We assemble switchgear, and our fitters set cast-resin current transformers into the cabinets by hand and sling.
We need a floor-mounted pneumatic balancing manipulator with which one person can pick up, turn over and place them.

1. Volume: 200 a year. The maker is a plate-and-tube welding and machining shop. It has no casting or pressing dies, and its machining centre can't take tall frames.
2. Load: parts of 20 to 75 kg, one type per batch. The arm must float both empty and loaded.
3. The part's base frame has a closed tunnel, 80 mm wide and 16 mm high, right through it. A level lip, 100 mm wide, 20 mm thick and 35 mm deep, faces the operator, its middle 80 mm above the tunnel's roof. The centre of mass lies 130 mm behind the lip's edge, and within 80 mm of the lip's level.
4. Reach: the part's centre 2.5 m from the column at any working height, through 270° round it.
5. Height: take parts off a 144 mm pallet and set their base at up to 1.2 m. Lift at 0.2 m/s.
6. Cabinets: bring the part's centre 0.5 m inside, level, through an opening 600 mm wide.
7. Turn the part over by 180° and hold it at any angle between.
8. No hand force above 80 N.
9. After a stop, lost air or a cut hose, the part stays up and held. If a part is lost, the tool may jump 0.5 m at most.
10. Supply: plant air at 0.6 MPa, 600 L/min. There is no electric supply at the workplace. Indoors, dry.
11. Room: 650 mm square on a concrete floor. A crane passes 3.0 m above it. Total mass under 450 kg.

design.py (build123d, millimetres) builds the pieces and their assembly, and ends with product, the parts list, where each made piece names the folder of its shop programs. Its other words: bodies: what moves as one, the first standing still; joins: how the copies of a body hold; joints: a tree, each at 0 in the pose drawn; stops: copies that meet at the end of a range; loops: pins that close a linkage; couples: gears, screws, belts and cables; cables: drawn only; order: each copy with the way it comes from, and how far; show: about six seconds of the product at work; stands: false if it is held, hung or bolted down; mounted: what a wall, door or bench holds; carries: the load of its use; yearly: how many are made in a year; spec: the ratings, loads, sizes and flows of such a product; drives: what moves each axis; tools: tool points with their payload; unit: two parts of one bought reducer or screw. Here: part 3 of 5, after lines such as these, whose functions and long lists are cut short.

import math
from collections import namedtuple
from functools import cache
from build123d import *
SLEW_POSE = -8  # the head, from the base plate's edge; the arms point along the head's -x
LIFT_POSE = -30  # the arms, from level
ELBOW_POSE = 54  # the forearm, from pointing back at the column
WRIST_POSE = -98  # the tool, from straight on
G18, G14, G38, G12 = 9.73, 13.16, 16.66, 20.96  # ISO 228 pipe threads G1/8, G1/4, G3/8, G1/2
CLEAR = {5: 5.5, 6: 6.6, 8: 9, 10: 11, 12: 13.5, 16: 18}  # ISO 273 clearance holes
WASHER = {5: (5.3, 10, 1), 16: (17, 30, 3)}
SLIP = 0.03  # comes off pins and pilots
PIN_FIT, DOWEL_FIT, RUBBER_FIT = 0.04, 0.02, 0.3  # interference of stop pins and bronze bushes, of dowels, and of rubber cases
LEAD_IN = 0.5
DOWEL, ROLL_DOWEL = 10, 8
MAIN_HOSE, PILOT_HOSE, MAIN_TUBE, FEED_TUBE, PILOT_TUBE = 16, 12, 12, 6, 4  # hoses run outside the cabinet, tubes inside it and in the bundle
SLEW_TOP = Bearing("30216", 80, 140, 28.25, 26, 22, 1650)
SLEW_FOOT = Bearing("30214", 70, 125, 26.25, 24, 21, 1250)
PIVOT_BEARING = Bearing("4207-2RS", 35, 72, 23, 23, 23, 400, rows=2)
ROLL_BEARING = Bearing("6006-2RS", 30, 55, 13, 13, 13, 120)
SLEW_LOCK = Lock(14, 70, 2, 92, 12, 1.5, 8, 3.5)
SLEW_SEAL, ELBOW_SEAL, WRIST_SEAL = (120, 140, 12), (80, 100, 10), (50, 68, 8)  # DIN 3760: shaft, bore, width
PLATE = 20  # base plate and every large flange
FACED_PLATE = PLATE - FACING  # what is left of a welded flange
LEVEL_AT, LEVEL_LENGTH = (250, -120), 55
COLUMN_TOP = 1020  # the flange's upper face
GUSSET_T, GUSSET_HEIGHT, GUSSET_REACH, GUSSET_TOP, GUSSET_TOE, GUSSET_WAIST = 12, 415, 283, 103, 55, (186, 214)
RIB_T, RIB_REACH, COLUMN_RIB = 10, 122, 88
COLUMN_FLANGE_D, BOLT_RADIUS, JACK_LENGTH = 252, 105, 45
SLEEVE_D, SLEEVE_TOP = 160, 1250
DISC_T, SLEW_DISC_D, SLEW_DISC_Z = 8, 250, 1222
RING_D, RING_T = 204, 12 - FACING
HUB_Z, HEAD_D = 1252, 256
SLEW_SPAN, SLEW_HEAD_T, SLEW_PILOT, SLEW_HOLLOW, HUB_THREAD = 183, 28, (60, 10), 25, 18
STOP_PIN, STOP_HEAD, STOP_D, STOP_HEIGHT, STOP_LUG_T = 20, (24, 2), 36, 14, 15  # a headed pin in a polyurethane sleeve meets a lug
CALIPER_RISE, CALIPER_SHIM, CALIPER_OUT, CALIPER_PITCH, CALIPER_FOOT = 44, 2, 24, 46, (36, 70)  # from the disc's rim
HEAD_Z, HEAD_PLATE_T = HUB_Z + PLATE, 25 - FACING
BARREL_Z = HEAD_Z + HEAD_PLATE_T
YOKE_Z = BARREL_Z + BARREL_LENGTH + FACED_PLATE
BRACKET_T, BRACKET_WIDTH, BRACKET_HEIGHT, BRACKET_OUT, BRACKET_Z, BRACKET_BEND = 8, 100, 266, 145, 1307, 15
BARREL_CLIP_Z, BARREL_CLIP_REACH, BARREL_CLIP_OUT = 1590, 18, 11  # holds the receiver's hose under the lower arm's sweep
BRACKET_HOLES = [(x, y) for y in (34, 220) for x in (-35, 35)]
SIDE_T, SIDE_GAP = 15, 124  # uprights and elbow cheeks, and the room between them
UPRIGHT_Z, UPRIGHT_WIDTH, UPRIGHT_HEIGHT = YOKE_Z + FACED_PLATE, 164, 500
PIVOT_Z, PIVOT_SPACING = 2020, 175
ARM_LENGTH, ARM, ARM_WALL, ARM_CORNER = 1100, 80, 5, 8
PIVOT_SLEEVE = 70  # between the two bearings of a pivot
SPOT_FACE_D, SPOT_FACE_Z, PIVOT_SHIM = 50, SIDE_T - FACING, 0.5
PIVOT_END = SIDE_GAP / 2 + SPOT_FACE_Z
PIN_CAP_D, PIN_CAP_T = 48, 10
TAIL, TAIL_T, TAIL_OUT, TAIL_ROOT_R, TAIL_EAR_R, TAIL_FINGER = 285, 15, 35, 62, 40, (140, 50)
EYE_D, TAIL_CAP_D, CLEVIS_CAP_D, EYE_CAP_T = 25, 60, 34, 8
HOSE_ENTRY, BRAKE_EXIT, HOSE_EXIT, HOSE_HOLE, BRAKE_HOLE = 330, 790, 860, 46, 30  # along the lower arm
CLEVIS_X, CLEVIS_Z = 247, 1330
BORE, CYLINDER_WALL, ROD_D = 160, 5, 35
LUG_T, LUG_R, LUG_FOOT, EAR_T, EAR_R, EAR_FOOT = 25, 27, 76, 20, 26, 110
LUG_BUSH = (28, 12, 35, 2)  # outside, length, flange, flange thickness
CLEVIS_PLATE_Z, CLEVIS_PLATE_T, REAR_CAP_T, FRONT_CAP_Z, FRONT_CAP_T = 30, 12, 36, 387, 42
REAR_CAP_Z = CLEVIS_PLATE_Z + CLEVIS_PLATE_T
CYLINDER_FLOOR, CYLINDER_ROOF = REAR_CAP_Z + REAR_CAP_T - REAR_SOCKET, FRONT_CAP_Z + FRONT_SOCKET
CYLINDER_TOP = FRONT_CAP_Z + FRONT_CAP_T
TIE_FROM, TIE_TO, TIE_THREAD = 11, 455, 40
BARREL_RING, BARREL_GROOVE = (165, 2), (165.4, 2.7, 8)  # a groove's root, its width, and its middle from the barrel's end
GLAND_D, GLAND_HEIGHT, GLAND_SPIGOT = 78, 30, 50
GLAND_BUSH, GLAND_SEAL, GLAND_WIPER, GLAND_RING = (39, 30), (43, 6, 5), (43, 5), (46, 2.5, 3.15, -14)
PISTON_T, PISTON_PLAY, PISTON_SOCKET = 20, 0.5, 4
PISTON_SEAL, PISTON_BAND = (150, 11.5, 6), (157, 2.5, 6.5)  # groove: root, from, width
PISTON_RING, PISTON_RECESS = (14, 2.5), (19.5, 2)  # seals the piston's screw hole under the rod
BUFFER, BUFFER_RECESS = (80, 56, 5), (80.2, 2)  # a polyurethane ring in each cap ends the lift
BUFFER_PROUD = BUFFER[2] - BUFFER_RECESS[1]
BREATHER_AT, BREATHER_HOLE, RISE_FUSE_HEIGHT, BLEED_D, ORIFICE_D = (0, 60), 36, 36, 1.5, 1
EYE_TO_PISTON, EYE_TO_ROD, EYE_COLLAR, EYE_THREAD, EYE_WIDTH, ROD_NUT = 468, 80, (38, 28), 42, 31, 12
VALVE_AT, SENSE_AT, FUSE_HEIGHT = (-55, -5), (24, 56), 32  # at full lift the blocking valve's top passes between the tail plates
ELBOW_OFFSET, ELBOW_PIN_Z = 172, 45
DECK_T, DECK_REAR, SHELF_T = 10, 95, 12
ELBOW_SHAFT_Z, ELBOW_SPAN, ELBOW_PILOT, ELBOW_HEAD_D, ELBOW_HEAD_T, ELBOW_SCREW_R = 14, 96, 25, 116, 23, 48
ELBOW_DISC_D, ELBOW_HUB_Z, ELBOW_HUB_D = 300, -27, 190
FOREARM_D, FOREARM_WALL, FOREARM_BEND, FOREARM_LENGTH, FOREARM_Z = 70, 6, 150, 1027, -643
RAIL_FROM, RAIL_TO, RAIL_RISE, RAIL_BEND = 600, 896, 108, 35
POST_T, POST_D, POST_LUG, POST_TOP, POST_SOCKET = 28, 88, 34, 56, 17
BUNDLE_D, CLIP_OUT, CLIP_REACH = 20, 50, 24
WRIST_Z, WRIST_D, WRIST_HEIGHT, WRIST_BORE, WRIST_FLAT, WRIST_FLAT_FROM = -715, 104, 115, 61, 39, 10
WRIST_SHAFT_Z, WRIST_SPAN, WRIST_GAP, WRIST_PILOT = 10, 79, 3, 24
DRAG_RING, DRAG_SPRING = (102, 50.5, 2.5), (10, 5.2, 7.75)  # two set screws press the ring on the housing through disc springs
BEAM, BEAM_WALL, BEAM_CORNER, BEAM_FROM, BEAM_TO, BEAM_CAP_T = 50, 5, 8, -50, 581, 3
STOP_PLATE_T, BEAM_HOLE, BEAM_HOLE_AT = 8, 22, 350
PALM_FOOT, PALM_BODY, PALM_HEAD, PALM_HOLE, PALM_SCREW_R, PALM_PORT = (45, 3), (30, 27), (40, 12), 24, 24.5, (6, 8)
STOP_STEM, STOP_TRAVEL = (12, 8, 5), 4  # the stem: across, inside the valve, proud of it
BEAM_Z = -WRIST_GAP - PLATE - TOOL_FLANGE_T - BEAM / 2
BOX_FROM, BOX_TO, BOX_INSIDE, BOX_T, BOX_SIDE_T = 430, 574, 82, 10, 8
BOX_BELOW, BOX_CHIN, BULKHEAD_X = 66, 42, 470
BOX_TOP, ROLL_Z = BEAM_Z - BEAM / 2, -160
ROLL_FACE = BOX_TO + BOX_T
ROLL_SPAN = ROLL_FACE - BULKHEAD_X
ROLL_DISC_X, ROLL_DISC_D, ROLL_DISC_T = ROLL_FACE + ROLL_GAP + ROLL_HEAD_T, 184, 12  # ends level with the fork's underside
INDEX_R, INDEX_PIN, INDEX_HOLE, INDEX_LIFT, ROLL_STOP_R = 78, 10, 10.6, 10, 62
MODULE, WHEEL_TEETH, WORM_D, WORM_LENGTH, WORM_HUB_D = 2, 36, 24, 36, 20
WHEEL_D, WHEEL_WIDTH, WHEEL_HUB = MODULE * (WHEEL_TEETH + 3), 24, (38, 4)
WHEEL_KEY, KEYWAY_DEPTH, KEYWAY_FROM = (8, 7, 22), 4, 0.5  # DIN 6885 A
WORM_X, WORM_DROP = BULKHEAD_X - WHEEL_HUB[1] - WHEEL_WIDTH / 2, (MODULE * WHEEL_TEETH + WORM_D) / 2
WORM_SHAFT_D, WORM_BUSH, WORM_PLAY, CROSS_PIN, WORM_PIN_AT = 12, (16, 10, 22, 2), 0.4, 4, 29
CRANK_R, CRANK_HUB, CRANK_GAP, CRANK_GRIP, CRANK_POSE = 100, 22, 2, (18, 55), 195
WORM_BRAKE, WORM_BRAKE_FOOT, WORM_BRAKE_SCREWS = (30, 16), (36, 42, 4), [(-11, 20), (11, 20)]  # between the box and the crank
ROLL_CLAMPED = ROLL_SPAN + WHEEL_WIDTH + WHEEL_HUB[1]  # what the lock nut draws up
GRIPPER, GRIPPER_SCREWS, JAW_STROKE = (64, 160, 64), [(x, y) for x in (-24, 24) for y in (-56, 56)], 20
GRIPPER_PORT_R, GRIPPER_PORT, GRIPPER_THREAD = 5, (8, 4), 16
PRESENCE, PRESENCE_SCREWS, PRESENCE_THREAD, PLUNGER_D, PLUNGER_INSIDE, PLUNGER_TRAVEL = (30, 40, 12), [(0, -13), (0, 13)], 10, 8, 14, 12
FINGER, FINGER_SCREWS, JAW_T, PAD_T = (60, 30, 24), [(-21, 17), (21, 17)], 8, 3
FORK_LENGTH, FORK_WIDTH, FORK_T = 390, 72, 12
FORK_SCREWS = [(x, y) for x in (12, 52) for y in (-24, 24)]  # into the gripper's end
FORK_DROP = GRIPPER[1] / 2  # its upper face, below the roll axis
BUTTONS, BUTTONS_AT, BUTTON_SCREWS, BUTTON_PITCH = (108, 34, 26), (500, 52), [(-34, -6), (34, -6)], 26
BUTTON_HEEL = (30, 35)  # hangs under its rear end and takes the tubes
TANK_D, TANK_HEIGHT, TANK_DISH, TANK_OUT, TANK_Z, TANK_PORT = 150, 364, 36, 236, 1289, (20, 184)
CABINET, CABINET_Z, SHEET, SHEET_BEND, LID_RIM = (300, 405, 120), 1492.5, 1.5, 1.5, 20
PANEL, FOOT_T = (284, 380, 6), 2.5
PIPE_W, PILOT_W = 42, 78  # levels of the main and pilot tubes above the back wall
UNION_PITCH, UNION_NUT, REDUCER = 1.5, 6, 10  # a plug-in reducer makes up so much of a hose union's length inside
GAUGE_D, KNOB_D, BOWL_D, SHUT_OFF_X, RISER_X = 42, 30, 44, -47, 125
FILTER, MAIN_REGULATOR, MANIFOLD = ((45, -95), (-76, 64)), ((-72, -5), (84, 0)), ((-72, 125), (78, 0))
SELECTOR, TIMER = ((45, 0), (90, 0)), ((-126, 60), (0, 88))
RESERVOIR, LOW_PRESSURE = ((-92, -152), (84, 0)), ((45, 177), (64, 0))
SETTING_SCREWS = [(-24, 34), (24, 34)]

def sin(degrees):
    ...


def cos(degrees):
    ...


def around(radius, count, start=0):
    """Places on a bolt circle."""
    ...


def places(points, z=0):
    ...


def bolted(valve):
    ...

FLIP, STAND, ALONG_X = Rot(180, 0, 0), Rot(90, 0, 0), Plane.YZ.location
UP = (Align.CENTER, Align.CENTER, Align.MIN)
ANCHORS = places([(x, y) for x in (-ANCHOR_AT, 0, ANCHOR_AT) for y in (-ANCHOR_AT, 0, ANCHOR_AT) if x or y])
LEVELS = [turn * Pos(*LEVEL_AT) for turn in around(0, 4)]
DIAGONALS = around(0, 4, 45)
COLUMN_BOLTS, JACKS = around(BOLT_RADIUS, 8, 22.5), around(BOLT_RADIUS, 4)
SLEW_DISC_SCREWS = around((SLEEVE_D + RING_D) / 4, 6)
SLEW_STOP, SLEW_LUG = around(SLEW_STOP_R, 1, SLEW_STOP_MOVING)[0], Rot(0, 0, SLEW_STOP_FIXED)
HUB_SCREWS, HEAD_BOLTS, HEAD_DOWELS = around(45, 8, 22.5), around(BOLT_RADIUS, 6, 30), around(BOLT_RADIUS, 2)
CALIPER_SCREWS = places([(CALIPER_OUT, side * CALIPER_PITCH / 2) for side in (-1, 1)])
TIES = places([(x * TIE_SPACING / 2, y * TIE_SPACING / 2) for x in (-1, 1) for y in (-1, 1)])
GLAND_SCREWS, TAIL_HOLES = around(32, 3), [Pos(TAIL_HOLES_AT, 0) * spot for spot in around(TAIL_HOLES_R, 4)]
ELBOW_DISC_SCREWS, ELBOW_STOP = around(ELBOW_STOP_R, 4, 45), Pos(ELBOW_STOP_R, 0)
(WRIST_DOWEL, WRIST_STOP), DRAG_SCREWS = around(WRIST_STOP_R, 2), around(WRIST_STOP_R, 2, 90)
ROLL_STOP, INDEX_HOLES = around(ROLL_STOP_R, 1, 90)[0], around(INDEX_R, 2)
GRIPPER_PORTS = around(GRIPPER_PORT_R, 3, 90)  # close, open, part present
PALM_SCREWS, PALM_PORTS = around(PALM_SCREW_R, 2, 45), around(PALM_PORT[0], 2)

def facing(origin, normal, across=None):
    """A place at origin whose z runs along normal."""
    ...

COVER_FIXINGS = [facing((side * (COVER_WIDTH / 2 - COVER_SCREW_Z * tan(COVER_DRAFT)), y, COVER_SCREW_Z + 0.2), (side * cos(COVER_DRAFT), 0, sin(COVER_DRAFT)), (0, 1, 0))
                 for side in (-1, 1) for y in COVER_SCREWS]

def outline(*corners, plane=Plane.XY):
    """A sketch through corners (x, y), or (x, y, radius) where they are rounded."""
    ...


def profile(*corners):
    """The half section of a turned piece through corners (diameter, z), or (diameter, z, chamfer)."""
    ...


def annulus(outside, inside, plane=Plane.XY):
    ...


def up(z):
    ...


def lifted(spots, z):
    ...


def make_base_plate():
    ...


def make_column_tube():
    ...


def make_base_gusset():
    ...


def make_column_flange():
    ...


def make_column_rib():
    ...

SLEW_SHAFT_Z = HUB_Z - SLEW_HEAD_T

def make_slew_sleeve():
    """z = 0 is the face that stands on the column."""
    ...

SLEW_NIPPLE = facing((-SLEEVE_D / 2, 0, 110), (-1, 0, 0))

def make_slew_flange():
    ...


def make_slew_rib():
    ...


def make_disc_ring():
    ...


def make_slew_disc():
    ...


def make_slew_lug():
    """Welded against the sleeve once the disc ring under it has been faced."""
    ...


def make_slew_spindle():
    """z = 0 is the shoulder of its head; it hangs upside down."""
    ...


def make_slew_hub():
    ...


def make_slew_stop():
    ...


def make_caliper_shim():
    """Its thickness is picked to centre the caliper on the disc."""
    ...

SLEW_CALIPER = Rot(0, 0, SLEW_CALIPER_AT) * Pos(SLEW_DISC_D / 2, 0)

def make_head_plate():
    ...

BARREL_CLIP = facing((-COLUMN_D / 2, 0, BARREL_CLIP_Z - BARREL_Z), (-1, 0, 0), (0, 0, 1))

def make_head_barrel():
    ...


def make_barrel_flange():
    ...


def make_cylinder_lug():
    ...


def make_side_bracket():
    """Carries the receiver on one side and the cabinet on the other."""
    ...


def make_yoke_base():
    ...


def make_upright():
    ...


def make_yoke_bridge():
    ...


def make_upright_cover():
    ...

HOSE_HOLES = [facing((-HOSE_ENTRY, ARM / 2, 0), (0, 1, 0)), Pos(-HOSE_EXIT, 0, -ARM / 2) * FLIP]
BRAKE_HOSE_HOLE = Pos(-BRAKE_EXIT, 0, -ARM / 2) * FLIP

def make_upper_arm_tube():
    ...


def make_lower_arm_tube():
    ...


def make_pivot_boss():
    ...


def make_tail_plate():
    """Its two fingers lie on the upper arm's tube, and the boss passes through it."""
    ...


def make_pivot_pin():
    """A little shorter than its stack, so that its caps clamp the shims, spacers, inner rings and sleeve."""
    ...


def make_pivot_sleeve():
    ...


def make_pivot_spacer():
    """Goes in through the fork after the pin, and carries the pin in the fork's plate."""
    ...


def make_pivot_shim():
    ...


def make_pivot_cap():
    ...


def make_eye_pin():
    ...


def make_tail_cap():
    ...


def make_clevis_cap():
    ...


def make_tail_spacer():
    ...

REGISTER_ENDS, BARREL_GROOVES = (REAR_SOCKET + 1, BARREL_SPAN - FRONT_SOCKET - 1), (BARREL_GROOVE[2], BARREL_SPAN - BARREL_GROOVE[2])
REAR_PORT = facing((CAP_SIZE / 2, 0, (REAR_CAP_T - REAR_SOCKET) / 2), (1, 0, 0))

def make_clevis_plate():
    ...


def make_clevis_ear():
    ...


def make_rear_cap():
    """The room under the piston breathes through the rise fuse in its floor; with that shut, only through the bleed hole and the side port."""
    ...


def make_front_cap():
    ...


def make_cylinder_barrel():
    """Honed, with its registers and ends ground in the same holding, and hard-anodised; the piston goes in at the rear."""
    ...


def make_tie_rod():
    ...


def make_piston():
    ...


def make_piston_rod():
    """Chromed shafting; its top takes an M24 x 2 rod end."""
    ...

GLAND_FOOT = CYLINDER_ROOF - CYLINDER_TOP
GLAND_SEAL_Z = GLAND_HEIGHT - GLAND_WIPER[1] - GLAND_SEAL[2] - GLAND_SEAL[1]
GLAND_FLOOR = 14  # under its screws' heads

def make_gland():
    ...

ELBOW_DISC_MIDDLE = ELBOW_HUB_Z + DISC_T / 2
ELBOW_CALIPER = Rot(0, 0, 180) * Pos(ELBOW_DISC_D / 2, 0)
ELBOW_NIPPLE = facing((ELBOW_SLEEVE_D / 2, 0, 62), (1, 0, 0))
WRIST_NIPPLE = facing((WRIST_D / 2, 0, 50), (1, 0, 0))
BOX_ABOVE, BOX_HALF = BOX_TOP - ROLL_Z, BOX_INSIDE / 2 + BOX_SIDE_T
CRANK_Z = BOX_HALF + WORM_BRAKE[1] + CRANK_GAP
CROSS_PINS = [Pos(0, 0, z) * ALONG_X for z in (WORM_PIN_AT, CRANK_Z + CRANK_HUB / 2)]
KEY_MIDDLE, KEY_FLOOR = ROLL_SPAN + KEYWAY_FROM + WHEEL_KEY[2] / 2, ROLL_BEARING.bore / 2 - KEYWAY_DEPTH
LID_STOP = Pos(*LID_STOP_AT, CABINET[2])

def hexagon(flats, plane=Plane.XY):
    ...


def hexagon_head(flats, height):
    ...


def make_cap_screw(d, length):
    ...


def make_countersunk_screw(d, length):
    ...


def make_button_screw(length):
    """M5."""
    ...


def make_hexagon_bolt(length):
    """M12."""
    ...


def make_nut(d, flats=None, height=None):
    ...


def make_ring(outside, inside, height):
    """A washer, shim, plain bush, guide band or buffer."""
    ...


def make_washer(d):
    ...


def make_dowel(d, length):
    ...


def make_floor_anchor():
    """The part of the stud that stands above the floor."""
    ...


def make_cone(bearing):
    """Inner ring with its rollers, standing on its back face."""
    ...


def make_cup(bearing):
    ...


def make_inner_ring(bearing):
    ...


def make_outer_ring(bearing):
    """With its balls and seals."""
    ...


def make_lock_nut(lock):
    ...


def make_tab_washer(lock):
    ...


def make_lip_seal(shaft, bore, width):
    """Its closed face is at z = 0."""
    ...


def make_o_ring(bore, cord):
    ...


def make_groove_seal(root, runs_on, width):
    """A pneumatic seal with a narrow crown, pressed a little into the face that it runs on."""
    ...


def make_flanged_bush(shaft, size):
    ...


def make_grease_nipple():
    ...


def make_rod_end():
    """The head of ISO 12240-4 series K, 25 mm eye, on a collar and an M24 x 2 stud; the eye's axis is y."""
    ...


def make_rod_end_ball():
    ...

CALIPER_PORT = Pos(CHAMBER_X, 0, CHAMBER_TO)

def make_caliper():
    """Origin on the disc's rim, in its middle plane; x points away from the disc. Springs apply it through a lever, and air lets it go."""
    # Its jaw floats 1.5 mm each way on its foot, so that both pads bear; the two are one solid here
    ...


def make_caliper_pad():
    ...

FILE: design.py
def make_worm_wheel():
    """z = 0 bears on the bearing's inner ring. Its throat stands at the pitch circle, without teeth."""
    (hub, proud), bore = WHEEL_HUB, ROLL_BEARING.bore + SLIP
    with BuildPart() as wheel:
        revolve(profile((bore, 0, LEAD_IN), (hub, 0), (hub, proud), (WHEEL_D, proud, 1), (WHEEL_D, proud + WHEEL_WIDTH, 1), (bore, proud + WHEEL_WIDTH)), Axis.Z)
        with Locations((0, 0, proud + WHEEL_WIDTH / 2)):
            Torus(WORM_DROP, WORM_D / 2 + 0.1, mode=Mode.SUBTRACT)
        Box(KEY_FLOOR + WHEEL_KEY[1] + 0.3, WHEEL_KEY[0] + SLIP, proud + WHEEL_WIDTH, align=(Align.MIN, Align.CENTER, Align.MIN), mode=Mode.SUBTRACT)
    return wheel.part


def make_worm():
    """Its hubs run between the bushes' flanges. Its thread stands at the pitch circle."""
    end = BOX_INSIDE / 2 - WORM_BUSH[3] - WORM_PLAY
    half = [(WORM_SHAFT_D, end), (WORM_HUB_D, end, LEAD_IN), (WORM_HUB_D, WORM_LENGTH / 2), (WORM_D, WORM_LENGTH / 2)]
    with BuildPart() as worm:
        revolve(profile(*half, *[(d, -z, *edge) for d, z, *edge in half[::-1]]), Axis.Z)
        with Locations(CROSS_PINS[0]):
            Hole(CROSS_PIN / 2)
    return worm.part


def make_crank():
    """Its arm points along x; the grip turns on its stud, and the two are one solid here."""
    (grip, length), end = CRANK_GRIP, CRANK_Z + CRANK_HUB
    with BuildPart() as crank:
        revolve(profile((0, CRANK_Z), (WORM_HUB_D, CRANK_Z, 1), (WORM_HUB_D, end - 6), (0, end - 6)), Axis.Z)
        with BuildSketch(Plane.XY.offset(end)), Locations((CRANK_R / 2, 0)):
            SlotCenterToCenter(CRANK_R, WORM_HUB_D)
        extrude(amount=-6)
        with Locations((CRANK_R, 0, end)):
            add(revolve(profile((0, 0), (12, 0), (12, 4), (grip, length / 2), (grip, length, 3), (0, length)), Axis.Z, mode=Mode.PRIVATE))
        Hole(WORM_SHAFT_D / 2)
        with Locations(CROSS_PINS[1]):
            Hole(CROSS_PIN / 2)
    return crank.part


def make_worm_brake():
    """z = 0 lies on the box's side. Its lining drags on the worm's shaft by 2 N m; through a slippery worm the load turns it by 1.6 N m."""
    (d, length), (width, height, foot) = WORM_BRAKE, WORM_BRAKE_FOOT
    with BuildPart() as brake:
        with BuildSketch(), Locations((0, -d / 2)):
            RectangleRounded(width, height, 3, align=(Align.CENTER, Align.MIN))
        extrude(amount=foot)
        Cylinder(d / 2, length, align=UP)
        Hole(WORM_SHAFT_D / 2)
        with Locations(*WORM_BRAKE_SCREWS):
            Hole(CLEAR[5] / 2)
    return brake.part


def make_spring_pin():
    """As driven in; its slit is left off."""
    return make_ring(CROSS_PIN + PIN_FIT, CROSS_PIN - 1.6, WORM_HUB_D)


def make_key():
    width, height, length = WHEEL_KEY
    with BuildPart() as key:
        with BuildSketch():
            SlotOverall(length, width, rotation=90)
        extrude(amount=height)
    return key.part


def make_plunger_body():
    """M16 x 1.5; z = 0 bears on the plate, and the thread points to -z."""
    with BuildPart() as body:
        add(hexagon_head(19, 8))
        revolve(profile((0, -BOX_T - 12), (16, -BOX_T - 12, 1), (16, 20), (0, 20)), Axis.Z)
        Hole(INDEX_PIN / 2 + 0.02)
    return body.part


def make_plunger_pin():
    tip = -BOX_T - 12 - INDEX_LIFT
    with BuildPart() as pin:
        revolve(profile((0, tip), (INDEX_PIN, tip, 1), (INDEX_PIN, 20), (16, 20), (16, 30), (31, 36), (31, 44, 3), (0, 44)), Axis.Z)
    return pin.part


GRIPPER_END_TAPS = [facing((y, -FORK_DROP, x), (0, -1, 0)) for x, y in FORK_SCREWS]

PRESENCE_SEAT = facing((-GRIPPER[0] / 2, 0, GRIPPER[2] - PRESENCE[0] / 2), (-1, 0, 0), (0, 0, 1))
PRESENCE_TAPS, PRESENCE_MOUTH = [PRESENCE_SEAT * spot for spot in places(PRESENCE_SCREWS)], facing((PRESENCE[0] / 2, 0, PRESENCE[2] / 2), (1, 0, 0))


def make_gripper():
    width, length, depth = GRIPPER
    travel = 2 * (PAD_T + FINGER[1] + JAW_STROKE)
    with BuildPart() as body:
        Box(*GRIPPER, align=UP)
        chamfer(body.edges().filter_by(Axis.Z), 2)
        with Locations((0, 0, depth - 6)):  # the jaws' T-slot
            Box(20.1, travel, 6, align=UP, mode=Mode.SUBTRACT)
        with Locations((0, 0, depth - 14.1)):
            Box(32.2, travel, 8.1, align=UP, mode=Mode.SUBTRACT)
        with Locations(*places(GRIPPER_SCREWS), *GRIPPER_END_TAPS):
            Hole(8 / 2, GRIPPER_THREAD)
        with Locations(*PRESENCE_TAPS):
            Hole(5 / 2, PRESENCE_THREAD)
        with Locations(*[port * FLIP for port in GRIPPER_PORTS]):  # push-in ports: the tubes go in first, and are drawn through the spindle
            Cylinder(GRIPPER_PORT[0] / 2, GRIPPER_PORT[1], align=UP)
            Hole(PILOT_TUBE / 2, 10)
    return body.part


def make_presence_valve():
    """z = 0 lies on the gripper's side, and takes two air ways from it through sealed ports; they are left off."""
    with BuildPart() as valve:
        Box(*PRESENCE, align=UP)
        chamfer(valve.edges().filter_by(Axis.Z), 1)
        with Locations(PRESENCE_MOUTH):
            Hole(PLUNGER_D / 2 + SLIP, PLUNGER_INSIDE + PLUNGER_TRAVEL)
        with Locations(*PRESENCE_SCREWS):
            Hole(CLEAR[5] / 2)
    return valve.part


def make_presence_plunger():
    with BuildPart() as plunger:
        revolve(profile((0, -PLUNGER_INSIDE), (PLUNGER_D, -PLUNGER_INSIDE), (PLUNGER_D, PLUNGER_TRAVEL, 1), (0, PLUNGER_TRAVEL)), Axis.Z)
    return plunger.part


def make_gripper_jaw():
    """y = 0 is its inner end, z = 0 the face that takes the finger."""
    with BuildPart() as jaw:
        side = [(FINGER[0] / 2 - 2, 0), (FINGER[0] / 2 - 2, 0.05 - JAW_T), (10, 0.05 - JAW_T), (10, -JAW_T - 6.05), (16, -JAW_T - 6.05), (16, -JAW_T - 14.05)]
        extrude(outline(*side, *[(-x, z) for x, z in side[::-1]], plane=Plane.XZ), -FINGER[1])
        with Locations(*places(FINGER_SCREWS)):
            Hole(6 / 2, JAW_T + 1)
    return jaw.part


def make_grommet(hole, wall=ARM_WALL):
    """z = 0 is the outside of the wall."""
    bore, rim, lip = hole - 5, hole + 5, 1.5
    with BuildPart() as grommet:
        revolve(profile((bore, lip, 1), (rim, lip, 1), (rim, 0), (hole, 0), (hole, -wall), (rim, -wall), (rim, -wall - lip, 1), (bore, -wall - lip, 1)), Axis.Z)
    return grommet.part


def make_hose_clip():
    """Its ring lies along x, and its foot reaches back to one screw."""
    out = CLIP_OUT - FOREARM_D / 2
    with BuildPart() as clip:
        with Locations((-CLIP_REACH / 2, 0, 0)):
            Box(CLIP_REACH + 14, 12, 2, align=UP)
        extrude(annulus(2 * out + 1, BUNDLE_D + 1, Plane((0, 0, out + 0.5), z_dir=(1, 0, 0))), 7, both=True)
        with Locations((-CLIP_REACH, 0)):
            Hole(CLEAR[5] / 2)
    return clip.part


def make_barrel_clip():
    """A P-clip: its ring lies along y, and its foot reaches down the barrel to one screw."""
    with BuildPart() as clip:
        with Locations((-BARREL_CLIP_REACH / 2, 0, 0)):
            Box(BARREL_CLIP_REACH + 12, 12, 2, align=UP)
        extrude(annulus(MAIN_HOSE + 5, MAIN_HOSE, Plane((0, 0, BARREL_CLIP_OUT), z_dir=(0, 1, 0))), 6, both=True)
        with Locations((-BARREL_CLIP_REACH, 0)):
            Hole(CLEAR[5] / 2)
    return clip.part


def make_bundle_tie():
    with BuildPart() as tie:
        extrude(annulus(BUNDLE_D + 3, BUNDLE_D), 9, both=True)
    return tie.part


# ================================================================ bought: air
UNION_LENGTH, UNION_SOCKET = 76, 34


def make_hose_union():
    """Joins two lengths of hose, and hangs on them."""
    with BuildPart() as union:
        add(hexagon_head(24, 26))
        revolve(profile((0, 26), (21, 26), (21, UNION_LENGTH, 1), (0, UNION_LENGTH)), Axis.Z)
        with Locations(FLIP, up(UNION_LENGTH)):
            Hole(MAIN_HOSE / 2, UNION_SOCKET)
        Hole(0.35 * MAIN_HOSE)
    return union.part


TANK_FEET = [(x, BRACKET_OUT - TANK_OUT, BRACKET_Z + y - TANK_Z) for x, y in BRACKET_HOLES]
TANK_PORTS = [facing((0, 0, TANK_HEIGHT + 16), (0, 0, 1), (-0.4, 1, 0)),
              facing(((TANK_D / 2 + 5) * cos(TANK_PORT[0]), (TANK_D / 2 + 5) * sin(TANK_PORT[0]), TANK_PORT[1]), (cos(TANK_PORT[0]), sin(TANK_PORT[0]), 0), (0, 0, -1)),
              facing((-TANK_D / 2 - 5, 0, 290), (-1, 0, 0)), facing((0, 0, -5), (0, 0, -1))]  # inlet, outlet, relief valve, drain


def make_receiver():
    def shell(wall):
        radius, dish = TANK_D / 2 - wall, TANK_DISH - wall
        with BuildSketch(Plane.XZ) as half:
            with Locations((0, TANK_DISH), (0, TANK_HEIGHT - TANK_DISH)):
                Ellipse(radius, dish)
            with Locations((0, TANK_HEIGHT / 2)):
                Rectangle(2 * radius, TANK_HEIGHT - 2 * TANK_DISH)
            split(bisect_by=Plane.YZ)
        return half.sketch

    with BuildPart() as tank:
        revolve(shell(0), Axis.Z)
        with Locations((0, 0, TANK_DISH + 6)):  # the girth weld
            Torus(TANK_D / 2 - 1.2, 2.5)
        for z in sorted({foot[2] for foot in TANK_FEET}):
            with Locations((0, TANK_OUT - BRACKET_OUT, z)):
                Box(90, 50, 26, align=(Align.CENTER, Align.MAX, Align.CENTER))
        with Locations(*[port * FLIP for port in TANK_PORTS]):
            Cylinder(10, 19, align=UP)
        revolve(shell(2.5), Axis.Z, mode=Mode.SUBTRACT)
        with Locations(*TANK_PORTS):
            Hole(G14 / 2, 24)
        with Locations(*[facing((x, -y, z), (0, 1, 0)) for x, y, z in TANK_FEET]):
            Hole(8 / 2, 16)
    return tank.part


ELBOW_MOUTH, PUSH_IN = (26, 0, 16), 13  # a hose or tube goes so deep into a socket of its own size


def make_elbow_fitting(hose):
    """G1/4 swivel elbow; the hose leaves along +x."""
    with BuildPart() as fitting:
        extrude(hexagon(17), 5)
        revolve(profile((0, -9), (G14, -9, 0.8), (G14, 0), (16, 0), (16, 26, 3), (0, 26)), Axis.Z)
        with Locations(facing((0, 0, ELBOW_MOUTH[2]), (1, 0, 0))):
            Cylinder(hose / 2 + 2.5, ELBOW_MOUTH[0], align=UP)
            Cylinder(4, ELBOW_MOUTH[0], align=UP, mode=Mode.SUBTRACT)
        with Locations(facing(ELBOW_MOUTH, (1, 0, 0))):
            Hole(hose / 2, PUSH_IN)
        Hole(3.9, ELBOW_MOUTH[2])
    return fitting.part


def make_brass_valve(height):
    """A G1/4 relief or drain valve."""
    with BuildPart() as valve:
        extrude(hexagon(17), 5)
        revolve(profile((0, -9), (G14, -9, 0.8), (G14, 0), (11, 0), (11, height, 1), (0, height)), Axis.Z)
    return valve.part


def make_silencer():
    """G1/8, flush, of sintered bronze."""
    with BuildPart() as silencer:
        revolve(profile((4, -7), (G18, -7, 0.6), (G18, 0), (13, 0), (13, 2.5, 0.6), (4, 2.5)), Axis.Z)
        extrude(hexagon(5, Plane.XY.offset(2.5)), -4, mode=Mode.SUBTRACT)
    return silencer.part


def make_breather():
    """G1/2, flat, of sintered bronze."""
    with BuildPart() as breather:
        add(hexagon_head(24, 8))
        revolve(profile((0, -10), (G12, -10, 1), (G12, 0), (0, 0)), Axis.Z)
        Hole(14 / 2)
    return breather.part


def make_port_plug():
    """A needle valve in a plug: with the air off, its screw lets the load down and empties the cylinder."""
    with BuildPart() as plug:
        revolve(profile((0, -7), (G18, -7, 0.6), (G18, 0), (13, 0), (13, 2.5, 0.6), (0, 2.5)), Axis.Z)
        extrude(hexagon(5, Plane.XY.offset(2.5)), -4, mode=Mode.SUBTRACT)
    return plug.part


def make_inline_valve(height, mouth, port=G38, flats=24):
    """An air fuse, check valve or throttle: the port's thread below, a thread or a push-in socket above."""
    with BuildPart() as valve:
        add(hexagon_head(flats, height))
        revolve(profile((0, -11), (port, -11, 0.8), (port, 0), (0, 0)), Axis.Z)
        with Locations((0, 0, height)):
            Hole(mouth / 2, PUSH_IN)
        Hole(4.9)
    return valve.part


def add_socket(valve, mouth, tube, length):
    """The valve with a push-in socket, on a boss that ends at mouth."""
    with BuildPart() as body:
        add(valve)
        with Locations(mouth * FLIP):
            Cylinder(tube / 2 + 2.5, length, align=UP)
            Hole(tube / 2, min(PUSH_IN, 2.5 * tube))
    return body.part


BLOCKING_INLET, BLOCKING_PILOT, BLOCKING_BRANCH = (0, 32, 24), (0, 0, 64), facing((0, 18, 46), (0, 1, 0))
SENSOR_FEED, SENSOR_OUTLET = facing((0, 20, 24), (0, 1, 0)), facing(ELBOW_MOUTH, (1, 0, 0))


def make_blocking_valve():
    """G3/8, screwed into the air fuse; inlet toward +y, pilot on top, and a branch of the pilot over the inlet."""
    with BuildPart() as valve:
        extrude(hexagon(24), 8)
        revolve(profile((0, -11), (G38, -11, 0.8), (G38, 0), (23, 0), (23, 9), (30, 11), (30, 40, 2), (17, 40), (17, BLOCKING_PILOT[2]), (0, BLOCKING_PILOT[2])), Axis.Z)
        with Locations(facing((0, 0, BLOCKING_INLET[2]), (0, 1, 0))):
            Cylinder(11, BLOCKING_INLET[1], align=UP)
            Cylinder(5, BLOCKING_INLET[1], align=UP, mode=Mode.SUBTRACT)
        for mouth, hose in ((facing(BLOCKING_INLET, (0, 1, 0)), MAIN_HOSE), (Pos(*BLOCKING_PILOT), PILOT_HOSE)):
            with Locations(mouth):
                Hole(hose / 2, PUSH_IN)
        Hole(4.9, BLOCKING_INLET[2])
    return add_socket(valve.part, BLOCKING_BRANCH, PILOT_TUBE, 12)


def make_load_sensor():
    """G1/4, screwed into the front cap. The cylinder's air ends at its diaphragm."""
    with BuildPart() as valve:
        extrude(hexagon(17), 5)
        revolve(profile((0, -9), (G14, -9, 0.8), (G14, 0), (16, 0), (16, 5), (28, 6), (28, 32, 2), (0, 32)), Axis.Z)
    return add_socket(add_socket(valve.part, SENSOR_FEED, PILOT_TUBE, 12), SENSOR_OUTLET, PILOT_HOSE, 15)


# The bundle's tubes: supply in the middle; round it load set down, elbow brake, load, slew brake, run
BUNDLE_TUBES = [(Pos(), FEED_TUBE)] + [(spot, PILOT_TUBE) for spot in around(9, 5)]


def make_bulkhead(size, hose, tubes, reducer=0):
    """A push-in union through a wall, its thread pointing to -z; tubes: the place and size of each socket inside."""
    with BuildPart() as union:
        extrude(hexagon(size.flats), UNION_NUT)
        revolve(profile((0, reducer - size.inside), (size.d, reducer - size.inside, 0.8), (size.d, size.outside, 0.8), (0, size.outside)), Axis.Z)
        with Locations(up(size.outside)):
            Hole(hose / 2, size.outside - 3)
        for spot, tube in tubes:
            with Locations(spot * up(-size.inside)):
                if reducer:
                    Cylinder(tube / 2 + 4.5, reducer, align=UP)
                Hole(tube / 2, PUSH_IN + reducer / 2)
            with Locations(spot):
                Hole(0.35 * tube, size.inside)
    return union.part


def make_union_nut(size):
    return make_nut(size.d, size.flats, UNION_NUT)


# The valves stand on the panel; their z = 0 is its face, and these are the heights of their ports.
PIPE_Z, PILOT_Z = PIPE_W - SHEET - PANEL[2], PILOT_W - SHEET - PANEL[2]
MANIFOLD_PORTS, SELECTOR_PORTS = ([(14 * (k - (count - 1) / 2), 0) for k in range(count)] for count in (3, 4))
SETTING_PORTS, TIMER_PORT, TWO_PORTS = [(-17, -17), (17, -17)], (0, -12), [(-12, 0), (12, 0)]
CHECK_HEIGHT, THROTTLE_HEIGHT = 42, 36
CHECK_SEAT, THROTTLE_SEAT = facing((SHUT_OFF_X, -22, PIPE_Z), (0, -1, 0)), facing((0, 45, PIPE_Z), (0, 1, 0))  # in the shut-off, in the main regulator
LID_FACE = CABINET[2] - SHEET - PANEL[2]


def valve_block(size, screws, pipes=(), pilots=(), gauge=False):
    """A body on a foot with push-in fittings, each of its own tube's size: pipes (x, y) lead out sideways, pilots are swivel elbows on top."""
    with BuildPart() as valve:
        Box(*size, align=UP)
        chamfer(valve.edges().filter_by(Axis.Z), 2)
        reach = [max(abs(at[k]) for at in screws) * 2 + 14 for k in (0, 1)]
        Box(max(reach[0], 20), max(reach[1], 20), FOOT_T, align=UP)
        with Locations(*screws):
            Hole(CLEAR[5] / 2)
        for x, y in pipes:
            with Locations(facing((0, 0, PIPE_Z), (x, y, 0))):
                Cylinder(10, math.hypot(x, y), align=UP)
        for at in pilots:
            with Locations(at):
                Cylinder(5.5, PILOT_Z + 5, align=UP)
        if gauge:
            face = LID_FACE + 2
            revolve(profile((0, 1), (10, 1), (10, face - 20), (GAUGE_D, face - 18), (GAUGE_D, face, 1), (0, face)), Axis.Z)
    return valve.part


def screws_of(valve):
    return bolted(((0, 0), valve[1]))


def make_filter_regulator():
    with BuildPart() as unit:
        add(valve_block((53, 53, 60), screws_of(FILTER), pipes=[(42, 0)], gauge=True))
        for way, d, length in ((1, 38, 72), (-1, BOWL_D, 88)):  # knob and bowl
            with Locations(facing((0, 0, PIPE_Z), (0, way, 0))):
                Cylinder(d / 2, length, align=UP)
        with Locations((SHUT_OFF_X, 0, FOOT_T)):  # the shut-off, whose knob stands through the lid
            Box(44, 44, 55, align=UP)
            Cylinder(KNOB_D / 2, LID_FACE + 20, align=UP)
        with Locations(CHECK_SEAT):
            Hole(G38 / 2, PUSH_IN)
    return unit.part


def make_main_regulator():
    with BuildPart() as unit:
        add(valve_block((66, 66, 58), screws_of(MAIN_REGULATOR), pipes=[(0, -45), (0, 45)], pilots=[(0, 0)]))
        with Locations(THROTTLE_SEAT):
            Hole(G38 / 2, PUSH_IN)
    return unit.part


def make_reservoir():
    return valve_block((66, 66, 58), screws_of(RESERVOIR), pilots=TWO_PORTS)


def make_low_pressure_valve():
    return valve_block((44, 22, 46), screws_of(LOW_PRESSURE), pilots=TWO_PORTS)


def make_manifold():
    return valve_block((58, 28, 46), screws_of(MANIFOLD), pipes=[(0, -26), (0, 26)], pilots=MANIFOLD_PORTS)


def make_setting_regulator():
    with BuildPart() as unit:
        add(valve_block((50, 50, 56), SETTING_SCREWS, pilots=SETTING_PORTS, gauge=True))
        with Locations(facing((0, 0, PIPE_Z), (0, 1, 0))):  # knob
            Cylinder(15, 70, align=UP)
    return unit.part


def make_selector():
    return valve_block((72, 24, 40), screws_of(SELECTOR), pilots=SELECTOR_PORTS)


def make_release_timer():
    return valve_block((22, 44, 46), screws_of(TIMER), pipes=[(0, 36)], pilots=[TIMER_PORT])


# On the button block, whose +x points back to the handles: the bundle's gland, and the ports for the palm stop and for the gripper
HEEL_FOOT = -BUTTONS[1] / 2 - BUTTON_HEEL[1]
BUNDLE_GLAND, *STOP_PORTS = (facing((BUTTONS[0] / 2, y, BUTTONS[2] / 2), (1, 0, 0)) for y in (HEEL_FOOT + 15, -6, 6))
BUTTON_PORTS = [facing((BUTTONS[0] / 2 - x, HEEL_FOOT, z), (0, -1, 0)) for x, z in ((8, 7), (22, 19), (22, 7))]
GLAND_LENGTH, BUTTON_PORT_LENGTH = 16, 6


def make_button_block():
    """Load, unload, grip and brake buttons on top, and start on the outer face, each sunk in a guard ring; z = 0 lies on the tool's side."""
    with BuildPart() as block:
        Box(*BUTTONS, align=UP)
        with Locations((BUTTONS[0] / 2, HEEL_FOOT)):
            Box(*BUTTON_HEEL, BUTTONS[2], align=(Align.MAX, Align.MIN, Align.MIN))
        chamfer(block.edges().filter_by(Axis.Z), 1)
        with Locations(up(BUTTONS[2]), *[facing((BUTTON_PITCH * k, BUTTONS[1] / 2, BUTTONS[2] / 2), (0, 1, 0)) for k in (-1.5, -0.5, 0.5, 1.5)]):
            add(revolve(profile((0, 0), (22, 0), (22, 9), (18, 9), (18, 2), (16, 2), (16, 7, 1), (0, 7)), Axis.Z, mode=Mode.PRIVATE))
        for spots, inside, length in (([BUNDLE_GLAND], BUNDLE_D, GLAND_LENGTH), (STOP_PORTS, FEED_TUBE, BUTTON_PORT_LENGTH), (BUTTON_PORTS, PILOT_TUBE, BUTTON_PORT_LENGTH)):
            with Locations(*spots):
                add(make_ring(inside + 5, inside, length))
        with Locations(*places(BUTTON_SCREWS)):
            Hole(CLEAR[5] / 2)
    return block.part


def make_stop_valve():
    """z = 0 bears on the plate or lid, and its two push-in ports reach through the hole there."""
    (side, foot), (d, height) = PALM_FOOT, PALM_BODY
    with BuildPart() as valve:
        with BuildSketch():
            RectangleRounded(side, side, 5)
        extrude(amount=foot)
        revolve(profile((0, 0), (d, 0), (d, height, 1), (0, height)), Axis.Z)
        with Locations(up(height)):
            Hole(STOP_STEM[0] / 2 + SLIP, STOP_STEM[1] + STOP_TRAVEL)
        with Locations(*PALM_SCREWS):
            Hole(CLEAR[5] / 2)
        with Locations(*lifted(PALM_PORTS, -PALM_PORT[1])):
            Cylinder(FEED_TUBE / 2 + 2, PALM_PORT[1], align=UP)
            Hole(FEED_TUBE / 2, PUSH_IN)
    return valve.part


def make_stop_button():
    (d, inside, proud), (head, height) = STOP_STEM, PALM_HEAD
    with BuildPart() as button:
        revolve(outline((0, -inside), (d / 2, -inside), (d / 2, proud), (head / 2, proud), (head / 2, proud + height, 9), (0, proud + height), plane=Plane.XZ), Axis.Z)
    return button.part


# ================================================================ where the links stand
HEAD = Rot(0, 0, SLEW_POSE)
BARREL = HEAD * up(BARREL_Z)
UPPER_ARM, LOWER_ARM = (HEAD * Pos(0, 0, PIVOT_Z - drop) * Rot(0, LIFT_POSE, 0) for drop in (0, PIVOT_SPACING))
ELBOW = HEAD * Pos(-ARM_LENGTH * cos(LIFT_POSE) - ELBOW_OFFSET, 0, PIVOT_Z - PIVOT_SPACING + ARM_LENGTH * sin(LIFT_POSE) - ELBOW_PIN_Z)
FOREARM = ELBOW * Rot(0, 0, ELBOW_POSE)
WRIST = FOREARM * Pos(FOREARM_LENGTH, 0, WRIST_Z)
TOOL = WRIST * Rot(0, 0, WRIST_POSE)


def cylinder_at(lift):
    """The cylinder's lean from upright and its length from pin to pin."""
    x, z = TAIL * cos(lift) - CLEVIS_X, PIVOT_Z - TAIL * sin(lift) - CLEVIS_Z
    return math.degrees(math.atan2(x, z)), math.hypot(x, z)


def lift_at(length):
    """The arms' angle from level when the cylinder is so long from pin to pin."""
    base = math.hypot(CLEVIS_X, PIVOT_Z - CLEVIS_Z)
    return math.degrees(math.acos(CLEVIS_X / base) - math.acos((TAIL ** 2 + base ** 2 - length ** 2) / (2 * TAIL * base)))


# The piston meets its buffers with the arms 39 degrees down and 30 up: 1.25 m of lift, from a fork below the deck of a 144 mm pallet
LIFT_LOW, LIFT_HIGH = (lift_at(EYE_TO_PISTON + top) for top in (CYLINDER_ROOF - BUFFER_PROUD, CYLINDER_FLOOR + BUFFER_PROUD + PISTON_T))
CYLINDER_LEAN, CYLINDER_LENGTH = cylinder_at(LIFT_POSE)
CYLINDER = HEAD * Pos(CLEVIS_X, 0, CLEVIS_Z) * Rot(0, CYLINDER_LEAN, 0)
EYE = CYLINDER * Pos(0, 0, CYLINDER_LENGTH)
PISTON = EYE * Pos(0, 0, -EYE_TO_PISTON - PISTON_T)
CAP_TOP = CYLINDER * Pos(0, 0, CYLINDER_TOP)
AIR_FUSE, LOAD_SENSOR = CAP_TOP * Pos(*VALVE_AT), CAP_TOP * Pos(*SENSE_AT) * Rot(0, 0, 90)
RISE_FUSE = CYLINDER * Pos(*BREATHER_AT, REAR_CAP_Z) * FLIP
BLOCKING_VALVE = AIR_FUSE * Pos(0, 0, FUSE_HEIGHT)

# Lower and upper pivot at the head, lower and upper at the elbow; z runs along the pin
PIVOTS = [arm * Pos(-reach, 0, 0) * STAND for reach in (0, ARM_LENGTH) for arm in (LOWER_ARM, UPPER_ARM)]
PIVOT_ENDS = [pivot * end for pivot in PIVOTS for end in (Pos(), FLIP)]
TAIL_ENDS, CLEVIS_ENDS = ([pin * STAND * end for end in (Pos(), FLIP)] for pin in (EYE, CYLINDER))
UPRIGHTS = [HEAD * turn * Pos(0, -SIDE_GAP / 2, UPRIGHT_Z) * STAND for turn in around(0, 2)]
COVER_SEATS = [upright * spot for upright in UPRIGHTS for spot in COVER_FIXINGS]
BRACKETS = [HEAD * turn * facing((0, -BRACKET_OUT, BRACKET_Z), (0, 1, 0), (-1, 0, 0)) for turn in around(0, 2)]
TANK = HEAD * Pos(0, -TANK_OUT, TANK_Z)
BOX = HEAD * facing((0, BRACKET_OUT, CABINET_Z), (0, 1, 0), (-1, 0, 0))
PANEL_FACE = BOX * Pos(0, 0, SHEET + PANEL[2])
CHECK_VALVE, THROTTLE = PANEL_FACE * Pos(*FILTER[0]) * CHECK_SEAT, PANEL_FACE * Pos(*MAIN_REGULATOR[0]) * THROTTLE_SEAT
SLEW_BRAKE = HEAD * SLEW_CALIPER * Pos(0, 0, SLEW_DISC_Z + DISC_T / 2)
ELBOW_BRAKE = ELBOW * ELBOW_CALIPER * Pos(0, 0, ELBOW_DISC_MIDDLE)
BRAKE_FITTINGS = [brake * CALIPER_PORT * Rot(0, 0, turn) for brake, turn in ((SLEW_BRAKE, 15), (ELBOW_BRAKE, -135))]

# Each spindle's shoulder, and the back face of its second bearing, both with z toward its nut
SLEW_SHAFT, ELBOW_SHAFT, WRIST_SHAFT = HEAD * Pos(0, 0, SLEW_SHAFT_Z) * FLIP, FOREARM * Pos(0, 0, ELBOW_SHAFT_Z), TOOL * Pos(0, 0, WRIST_SHAFT_Z)
ROLL_SHAFT = TOOL * Pos(ROLL_FACE, 0, ROLL_Z) * ALONG_X * FLIP
SLEW_END, ELBOW_END = SLEW_SHAFT * Pos(0, 0, SLEW_SPAN), ELBOW_SHAFT * Pos(0, 0, ELBOW_SPAN)
WRIST_END, ROLL_END = WRIST_SHAFT * Pos(0, 0, WRIST_SPAN), ROLL_SHAFT * Pos(0, 0, ROLL_SPAN)
ROLL_NUT_SEAT = ROLL_SHAFT * Pos(0, 0, ROLL_CLAMPED)
WORM = TOOL * Pos(WORM_X, 0, ROLL_Z - WORM_DROP) * STAND * Rot(0, 0, CRANK_POSE)
WORM_BUSHES = [WORM * end * Pos(0, 0, BOX_INSIDE / 2) * FLIP for end in (Pos(), FLIP)]
WORM_BRAKE_SEAT = TOOL * Pos(WORM_X, -BOX_HALF, ROLL_Z - WORM_DROP) * STAND
WHEEL_KEY_SEAT = ROLL_SHAFT * Pos(KEY_FLOOR, 0, KEY_MIDDLE) * ALONG_X
GEAR_COVER = TOOL * Pos(BOX_FROM - SHEET, 0, ROLL_Z - BOX_BELOW - SHEET) * ALONG_X
ELBOW_DISC_TOP = FOREARM * Pos(0, 0, ELBOW_HUB_Z + DISC_T)
STOPS = [HEAD * Pos(0, 0, HUB_Z) * SLEW_STOP * FLIP, ELBOW_DISC_TOP * ELBOW_STOP]
BRAKE_FEET = [brake * Pos(0, 0, CALIPER_RISE) for brake in (SLEW_BRAKE, ELBOW_BRAKE)]
TOOL_FACE = TOOL * up(-WRIST_GAP - PLATE)
DRAGS = [TOOL * Pos(0, 0, -DRAG_RING[2]) * spot * FLIP for spot in DRAG_SCREWS]
POSTS = [FOREARM * Pos(x - POST_T / 2, 0, FOREARM_Z) * ALONG_X for x in (RAIL_FROM, RAIL_TO)]
BOX_FRONT, DISC = (TOOL * Pos(x, 0, ROLL_Z) * ALONG_X for x in (BOX_TO, ROLL_DISC_X))
PLUNGER = BOX_FRONT * INDEX_HOLES[0] * FLIP
JAWS = [DISC * turn * Pos(0, PAD_T, ROLL_DISC_T + GRIPPER[2] + JAW_T) for turn in around(0, 2)]
FORK = TOOL * Pos(ROLL_DISC_X + ROLL_DISC_T, 0, ROLL_Z - FORK_DROP - FORK_T)
BUTTON_BLOCK = TOOL * facing((BUTTONS_AT[0], BOX_HALF, ROLL_Z + BUTTONS_AT[1]), (0, 1, 0), (-1, 0, 0))
PRESENCE_VALVE = DISC * up(ROLL_DISC_T) * PRESENCE_SEAT
STOP_PLATE = TOOL * facing((BEAM_FROM, 0, BEAM_Z), (-1, 0, 0), (0, 1, 0))
STOP_VALVES = [STOP_PLATE * up(STOP_PLATE_T), BOX * LID_STOP]
STOP_BUTTONS = [valve * up(PALM_BODY[1]) for valve in STOP_VALVES]
# Along the hoses: two ties on the bundle's loop round the wrist, and the union in the hose from the receiver
BUNDLE_TIES = [FOREARM * facing((948, -146, -622), (5, -4, 9)), TOOL * facing((137, -10, -21), (7, -3, 0.5))]
HOSE_UNION = HEAD * facing((254, -108, 1592), (-1, 0, 1.7))


def upright_plate(thickness, y=0):
    """Stands a flat piece in the XZ plane, its middle at y."""
    return Pos(0, y + thickness / 2, 0) * STAND


def many(piece, spots):
    return [spot * piece for spot in spots]


if __name__ == "__main__":
    assembly = Compound(children=[
        Location() * make_base_plate(),  # Base plate-1
        up(PLATE) * make_column_tube(),  # Column tube-1
        *many(make_base_gusset(), [turn * up(PLATE) * upright_plate(GUSSET_T) for turn in DIAGONALS]),  # Base gusset
        up(COLUMN_TOP - FACED_PLATE) * make_column_flange(),  # Column flange-1
        *many(make_column_rib(), [turn * up(COLUMN_TOP - FACED_PLATE) * upright_plate(RIB_T) for turn in DIAGONALS]),  # Column rib
        *many(make_floor_anchor(), ANCHORS),  # Floor anchor
        *many(make_washer(16), lifted(ANCHORS, PLATE)),  # Anchor washer
        *many(make_nut(16), lifted(ANCHORS, PLATE + WASHER[16][2])),  # Anchor nut
        *many(make_hexagon_bolt(LEVEL_LENGTH), lifted(LEVELS, LEVEL_LENGTH)),  # Levelling screw
        *many(make_nut(12), lifted(LEVELS, PLATE) + lifted(JACKS, COLUMN_TOP + FACED_PLATE)),  # Jack nut
        *many(make_hexagon_bolt(JACK_LENGTH), lifted(JACKS, COLUMN_TOP + JACK_LENGTH)),  # Jack screw
        # slew unit
        up(COLUMN_TOP) * make_slew_sleeve(),  # Slew sleeve-1
        up(COLUMN_TOP) * make_slew_flange(),  # Slew flange-1
        *many(make_slew_rib(), [turn * up(COLUMN_TOP + FACED_PLATE) * upright_plate(RIB_T) for turn in DIAGONALS]),  # Slew rib
        up(SLEW_DISC_Z - RING_T) * make_disc_ring(),  # Disc ring-1
        SLEW_LUG * up(SLEW_DISC_Z) * upright_plate(STOP_LUG_T) * make_slew_lug(),  # Slew lug-1
        *many(make_cap_screw(16, 40), lifted(COLUMN_BOLTS, COLUMN_TOP + FACED_PLATE)),  # Column screw
        up(SLEW_DISC_Z) * make_slew_disc(),  # Slew disc-1
        *many(make_countersunk_screw(8, 16), lifted(SLEW_DISC_SCREWS, SLEW_DISC_Z + DISC_T) + [ELBOW_DISC_TOP * spot for spot in ELBOW_DISC_SCREWS]),  # Disc screw
        STOPS[0] * make_slew_stop(),  # Slew stop-1
        *many(make_ring(STOP_D, STOP_PIN - RUBBER_FIT, STOP_HEIGHT), STOPS),  # Stop sleeve
        SLEW_SHAFT * make_slew_spindle(),  # Slew spindle-1
        SLEW_SHAFT * make_cone(SLEW_TOP),  # Slew top cone-1

        SLEW_SHAFT * make_cup(SLEW_TOP),  # Slew top cup-1
        SLEW_END * FLIP * make_cone(SLEW_FOOT),  # Slew foot cone-1
        SLEW_END * FLIP * make_cup(SLEW_FOOT),  # Slew foot cup-1
        SLEW_END * make_tab_washer(SLEW_LOCK),  # Slew tab washer-1
        SLEW_END * up(SLEW_LOCK.washer) * make_lock_nut(SLEW_LOCK),  # Slew lock nut-1
        up(SLEEVE_TOP) * FLIP * make_lip_seal(*SLEW_SEAL),  # Slew seal-1
        *many(make_grease_nipple(), [up(COLUMN_TOP) * SLEW_NIPPLE, ELBOW * ELBOW_NIPPLE, WRIST * WRIST_NIPPLE]),  # Grease nipple
        HEAD * up(HUB_Z) * make_slew_hub(),  # Slew hub-1
        *many(make_cap_screw(12, 35), [HEAD * up(HEAD_Z) * spot for spot in HUB_SCREWS]),  # Hub screw
        *many(make_dowel(DOWEL, 30), [HEAD * up(z - 16) * spot for z in (HEAD_Z, YOKE_Z) for spot in HEAD_DOWELS]),  # Flange dowel
        # head
        HEAD * up(HEAD_Z) * make_head_plate(),  # Head plate-1
        BARREL * make_head_barrel(),  # Head barrel-1
        BARREL * BARREL_CLIP * make_barrel_clip(),  # Barrel clip-1
        HEAD * up(YOKE_Z - FACED_PLATE) * make_barrel_flange(),  # Barrel flange-1
        HEAD * Pos(CLEVIS_X, 0, CLEVIS_Z) * upright_plate(LUG_T) * make_cylinder_lug(),  # Cylinder lug-1
        *many(make_flanged_bush(EYE_D, LUG_BUSH), [end * up(LUG_T / 2) for end in CLEVIS_ENDS]),  # Lug bush
        *many(make_side_bracket(), BRACKETS),  # Side bracket
        *many(make_cap_screw(16, 40), [HEAD * up(BARREL_Z) * spot for spot in HEAD_BOLTS]),  # Head screw
        *many(make_cap_screw(16, 35), [HEAD * up(YOKE_Z - FACED_PLATE) * spot * FLIP for spot in HEAD_BOLTS]),  # Yoke screw
        *many(make_caliper(), [SLEW_BRAKE, ELBOW_BRAKE]),  # Brake caliper
        *many(make_caliper_pad(), [SLEW_BRAKE, ELBOW_BRAKE]),  # Brake pad
        *many(make_caliper_shim(), BRAKE_FEET),  # Caliper shim
        *many(make_cap_screw(12, 40), [BRAKE_FEET[0] * up(CALIPER_SHIM + HEAD_PLATE_T) * spot for spot in CALIPER_SCREWS]),  # Slew caliper screw
        *many(make_cap_screw(12, 30), [BRAKE_FEET[1] * up(CALIPER_SHIM + SHELF_T) * spot for spot in CALIPER_SCREWS]),  # Elbow caliper screw
        HEAD * up(YOKE_Z) * make_yoke_base(),  # Yoke base-1
        *many(make_upright(), UPRIGHTS),  # Upright
        HEAD * up(UPRIGHT_Z + UPRIGHT_HEIGHT - SIDE_T) * make_yoke_bridge(),  # Yoke bridge-1
        *many(make_upright_cover(), UPRIGHTS),  # Upright cover
        *many(make_washer(5), COVER_SEATS),  # Cover washer
        *many(make_button_screw(12), [seat * up(WASHER[5][2]) for seat in COVER_SEATS]),  # Cover screw
        # arms
        LOWER_ARM * make_lower_arm_tube(),  # Lower arm tube-1
        UPPER_ARM * make_upper_arm_tube(),  # Upper arm tube-1
        *many(make_grommet(HOSE_HOLE), [LOWER_ARM * spot for spot in HOSE_HOLES]),  # Bundle grommet
        LOWER_ARM * BRAKE_HOSE_HOLE * make_grommet(BRAKE_HOLE),  # Brake hose grommet-1
        *many(make_pivot_boss(), PIVOTS),  # Pivot boss
        *many(make_tail_plate(), [UPPER_ARM * upright_plate(TAIL_T, side * (TAIL_OUT - TAIL_T / 2)) for side in (-1, 1)]),  # Tail plate
        *many(make_inner_ring(PIVOT_BEARING), [end * up(PIVOT_SLEEVE / 2) for end in PIVOT_ENDS]),  # Pivot inner ring
        *many(make_outer_ring(PIVOT_BEARING), [end * up(PIVOT_SLEEVE / 2) for end in PIVOT_ENDS]),  # Pivot outer ring
        *many(make_pivot_sleeve(), [pivot * up(-PIVOT_SLEEVE / 2) for pivot in PIVOTS]),  # Pivot sleeve
        *many(make_pivot_spacer(), [end * up(PIVOT_SLEEVE / 2 + PIVOT_BEARING.width) for end in PIVOT_ENDS]),  # Pivot spacer
        *many(make_pivot_shim(), [end * up(PIVOT_END - PIVOT_SHIM) for end in PIVOT_ENDS]),  # Pivot shim
        *many(make_pivot_pin(), PIVOTS),  # Pivot pin
        *many(make_pivot_cap(), [end * up(PIVOT_END) for end in PIVOT_ENDS]),  # Pivot cap
        *many(make_countersunk_screw(12, 30), [end * up(PIVOT_END + PIN_CAP_T) for end in PIVOT_ENDS]),  # Pivot screw
        # lift cylinder
        CYLINDER * up(CLEVIS_PLATE_Z) * make_clevis_plate(),  # Clevis plate-1
        *many(make_clevis_ear(), [CYLINDER * upright_plate(EAR_T, side * (TAIL_OUT - EAR_T / 2)) for side in (-1, 1)]),  # Clevis ear
        CYLINDER * up(REAR_CAP_Z) * make_rear_cap(),  # Rear cap-1
        CYLINDER * up(CYLINDER_FLOOR) * make_cylinder_barrel(),  # Cylinder barrel-1
        CYLINDER * up(FRONT_CAP_Z) * make_front_cap(),  # Front cap-1
        *many(make_ring(*BUFFER), [CYLINDER * up(z) for z in (CYLINDER_FLOOR - BUFFER_RECESS[1], CYLINDER_ROOF - BUFFER_PROUD)]),  # Lift buffer
        *many(make_o_ring(*BARREL_RING), [CYLINDER * up(CYLINDER_FLOOR + z) for z in BARREL_GROOVES]),  # Barrel O-ring
        *many(make_tie_rod(), [CYLINDER * up(TIE_FROM) * spot for spot in TIES]),  # Tie rod
        *many(make_nut(16), [CYLINDER * up(CLEVIS_PLATE_Z) * spot * FLIP for spot in TIES] + [CAP_TOP * spot for spot in TIES]),  # Tie nut
        CAP_TOP * make_gland(),  # Gland-1
        *many(make_cap_screw(6, 25), [CAP_TOP * up(GLAND_FLOOR) * spot for spot in GLAND_SCREWS]),  # Gland screw
        CAP_TOP * up(GLAND_RING[3] + GLAND_RING[2] / 2) * make_o_ring(GLAND_RING[0] - 0.5, GLAND_RING[1]),  # Gland O-ring-1
        CAP_TOP * up(GLAND_FOOT) * make_ring(GLAND_BUSH[0] + PIN_FIT, ROD_D + 0.08, GLAND_BUSH[1]),  # Rod bush-1
        CAP_TOP * up(GLAND_SEAL_Z) * make_groove_seal(GLAND_SEAL[0], ROD_D, GLAND_SEAL[1]),  # Rod seal-1
        CAP_TOP * up(GLAND_HEIGHT - GLAND_WIPER[1]) * make_lip_seal(ROD_D, *GLAND_WIPER),  # Rod wiper-1
        PISTON * make_piston(),  # Piston-1
        PISTON * up(PISTON_SEAL[1]) * make_groove_seal(PISTON_SEAL[0], BORE, PISTON_SEAL[2]),  # Piston seal-1
        PISTON * up(PISTON_BAND[1] + 0.1) * make_ring(BORE - 0.08, PISTON_BAND[0], PISTON_BAND[2] - 0.2),  # Guide band-1
        PISTON * up(PISTON_T - PISTON_SOCKET) * make_piston_rod(),  # Piston rod-1
        PISTON * up(PISTON_T - PISTON_SOCKET - PISTON_RECESS[1] / 2) * make_o_ring(*PISTON_RING),  # Piston O-ring-1
        PISTON * FLIP * make_countersunk_screw(12, 40),  # Piston screw-1
        EYE * up(-EYE_TO_ROD) * make_nut(24, height=ROD_NUT),  # Rod nut-1
        EYE * make_rod_end(),  # Rod end-1
        TAIL_ENDS[0] * make_rod_end_ball(),  # Rod end ball-1
        *many(make_tail_spacer(), [end * up(EYE_WIDTH / 2) for end in TAIL_ENDS]),  # Tail spacer
        *many(make_eye_pin(), [TAIL_ENDS[0], CLEVIS_ENDS[0]]),  # Eye pin
        *many(make_tail_cap(), [end * up(TAIL_OUT) for end in TAIL_ENDS]),  # Tail cap
        *many(make_clevis_cap(), [end * up(TAIL_OUT) for end in CLEVIS_ENDS]),  # Clevis cap
        *many(make_countersunk_screw(10, 25), [end * up(TAIL_OUT + EYE_CAP_T) for end in TAIL_ENDS + CLEVIS_ENDS]),  # Eye screw
        AIR_FUSE * make_inline_valve(FUSE_HEIGHT, G38),  # Air fuse-1
        BLOCKING_VALVE * make_blocking_valve(),  # Blocking valve-1
        CYLINDER * up(REAR_CAP_Z) * REAR_PORT * make_silencer(),  # Silencer-1
        LOAD_SENSOR * make_load_sensor(),  # Load-sensing valve-1
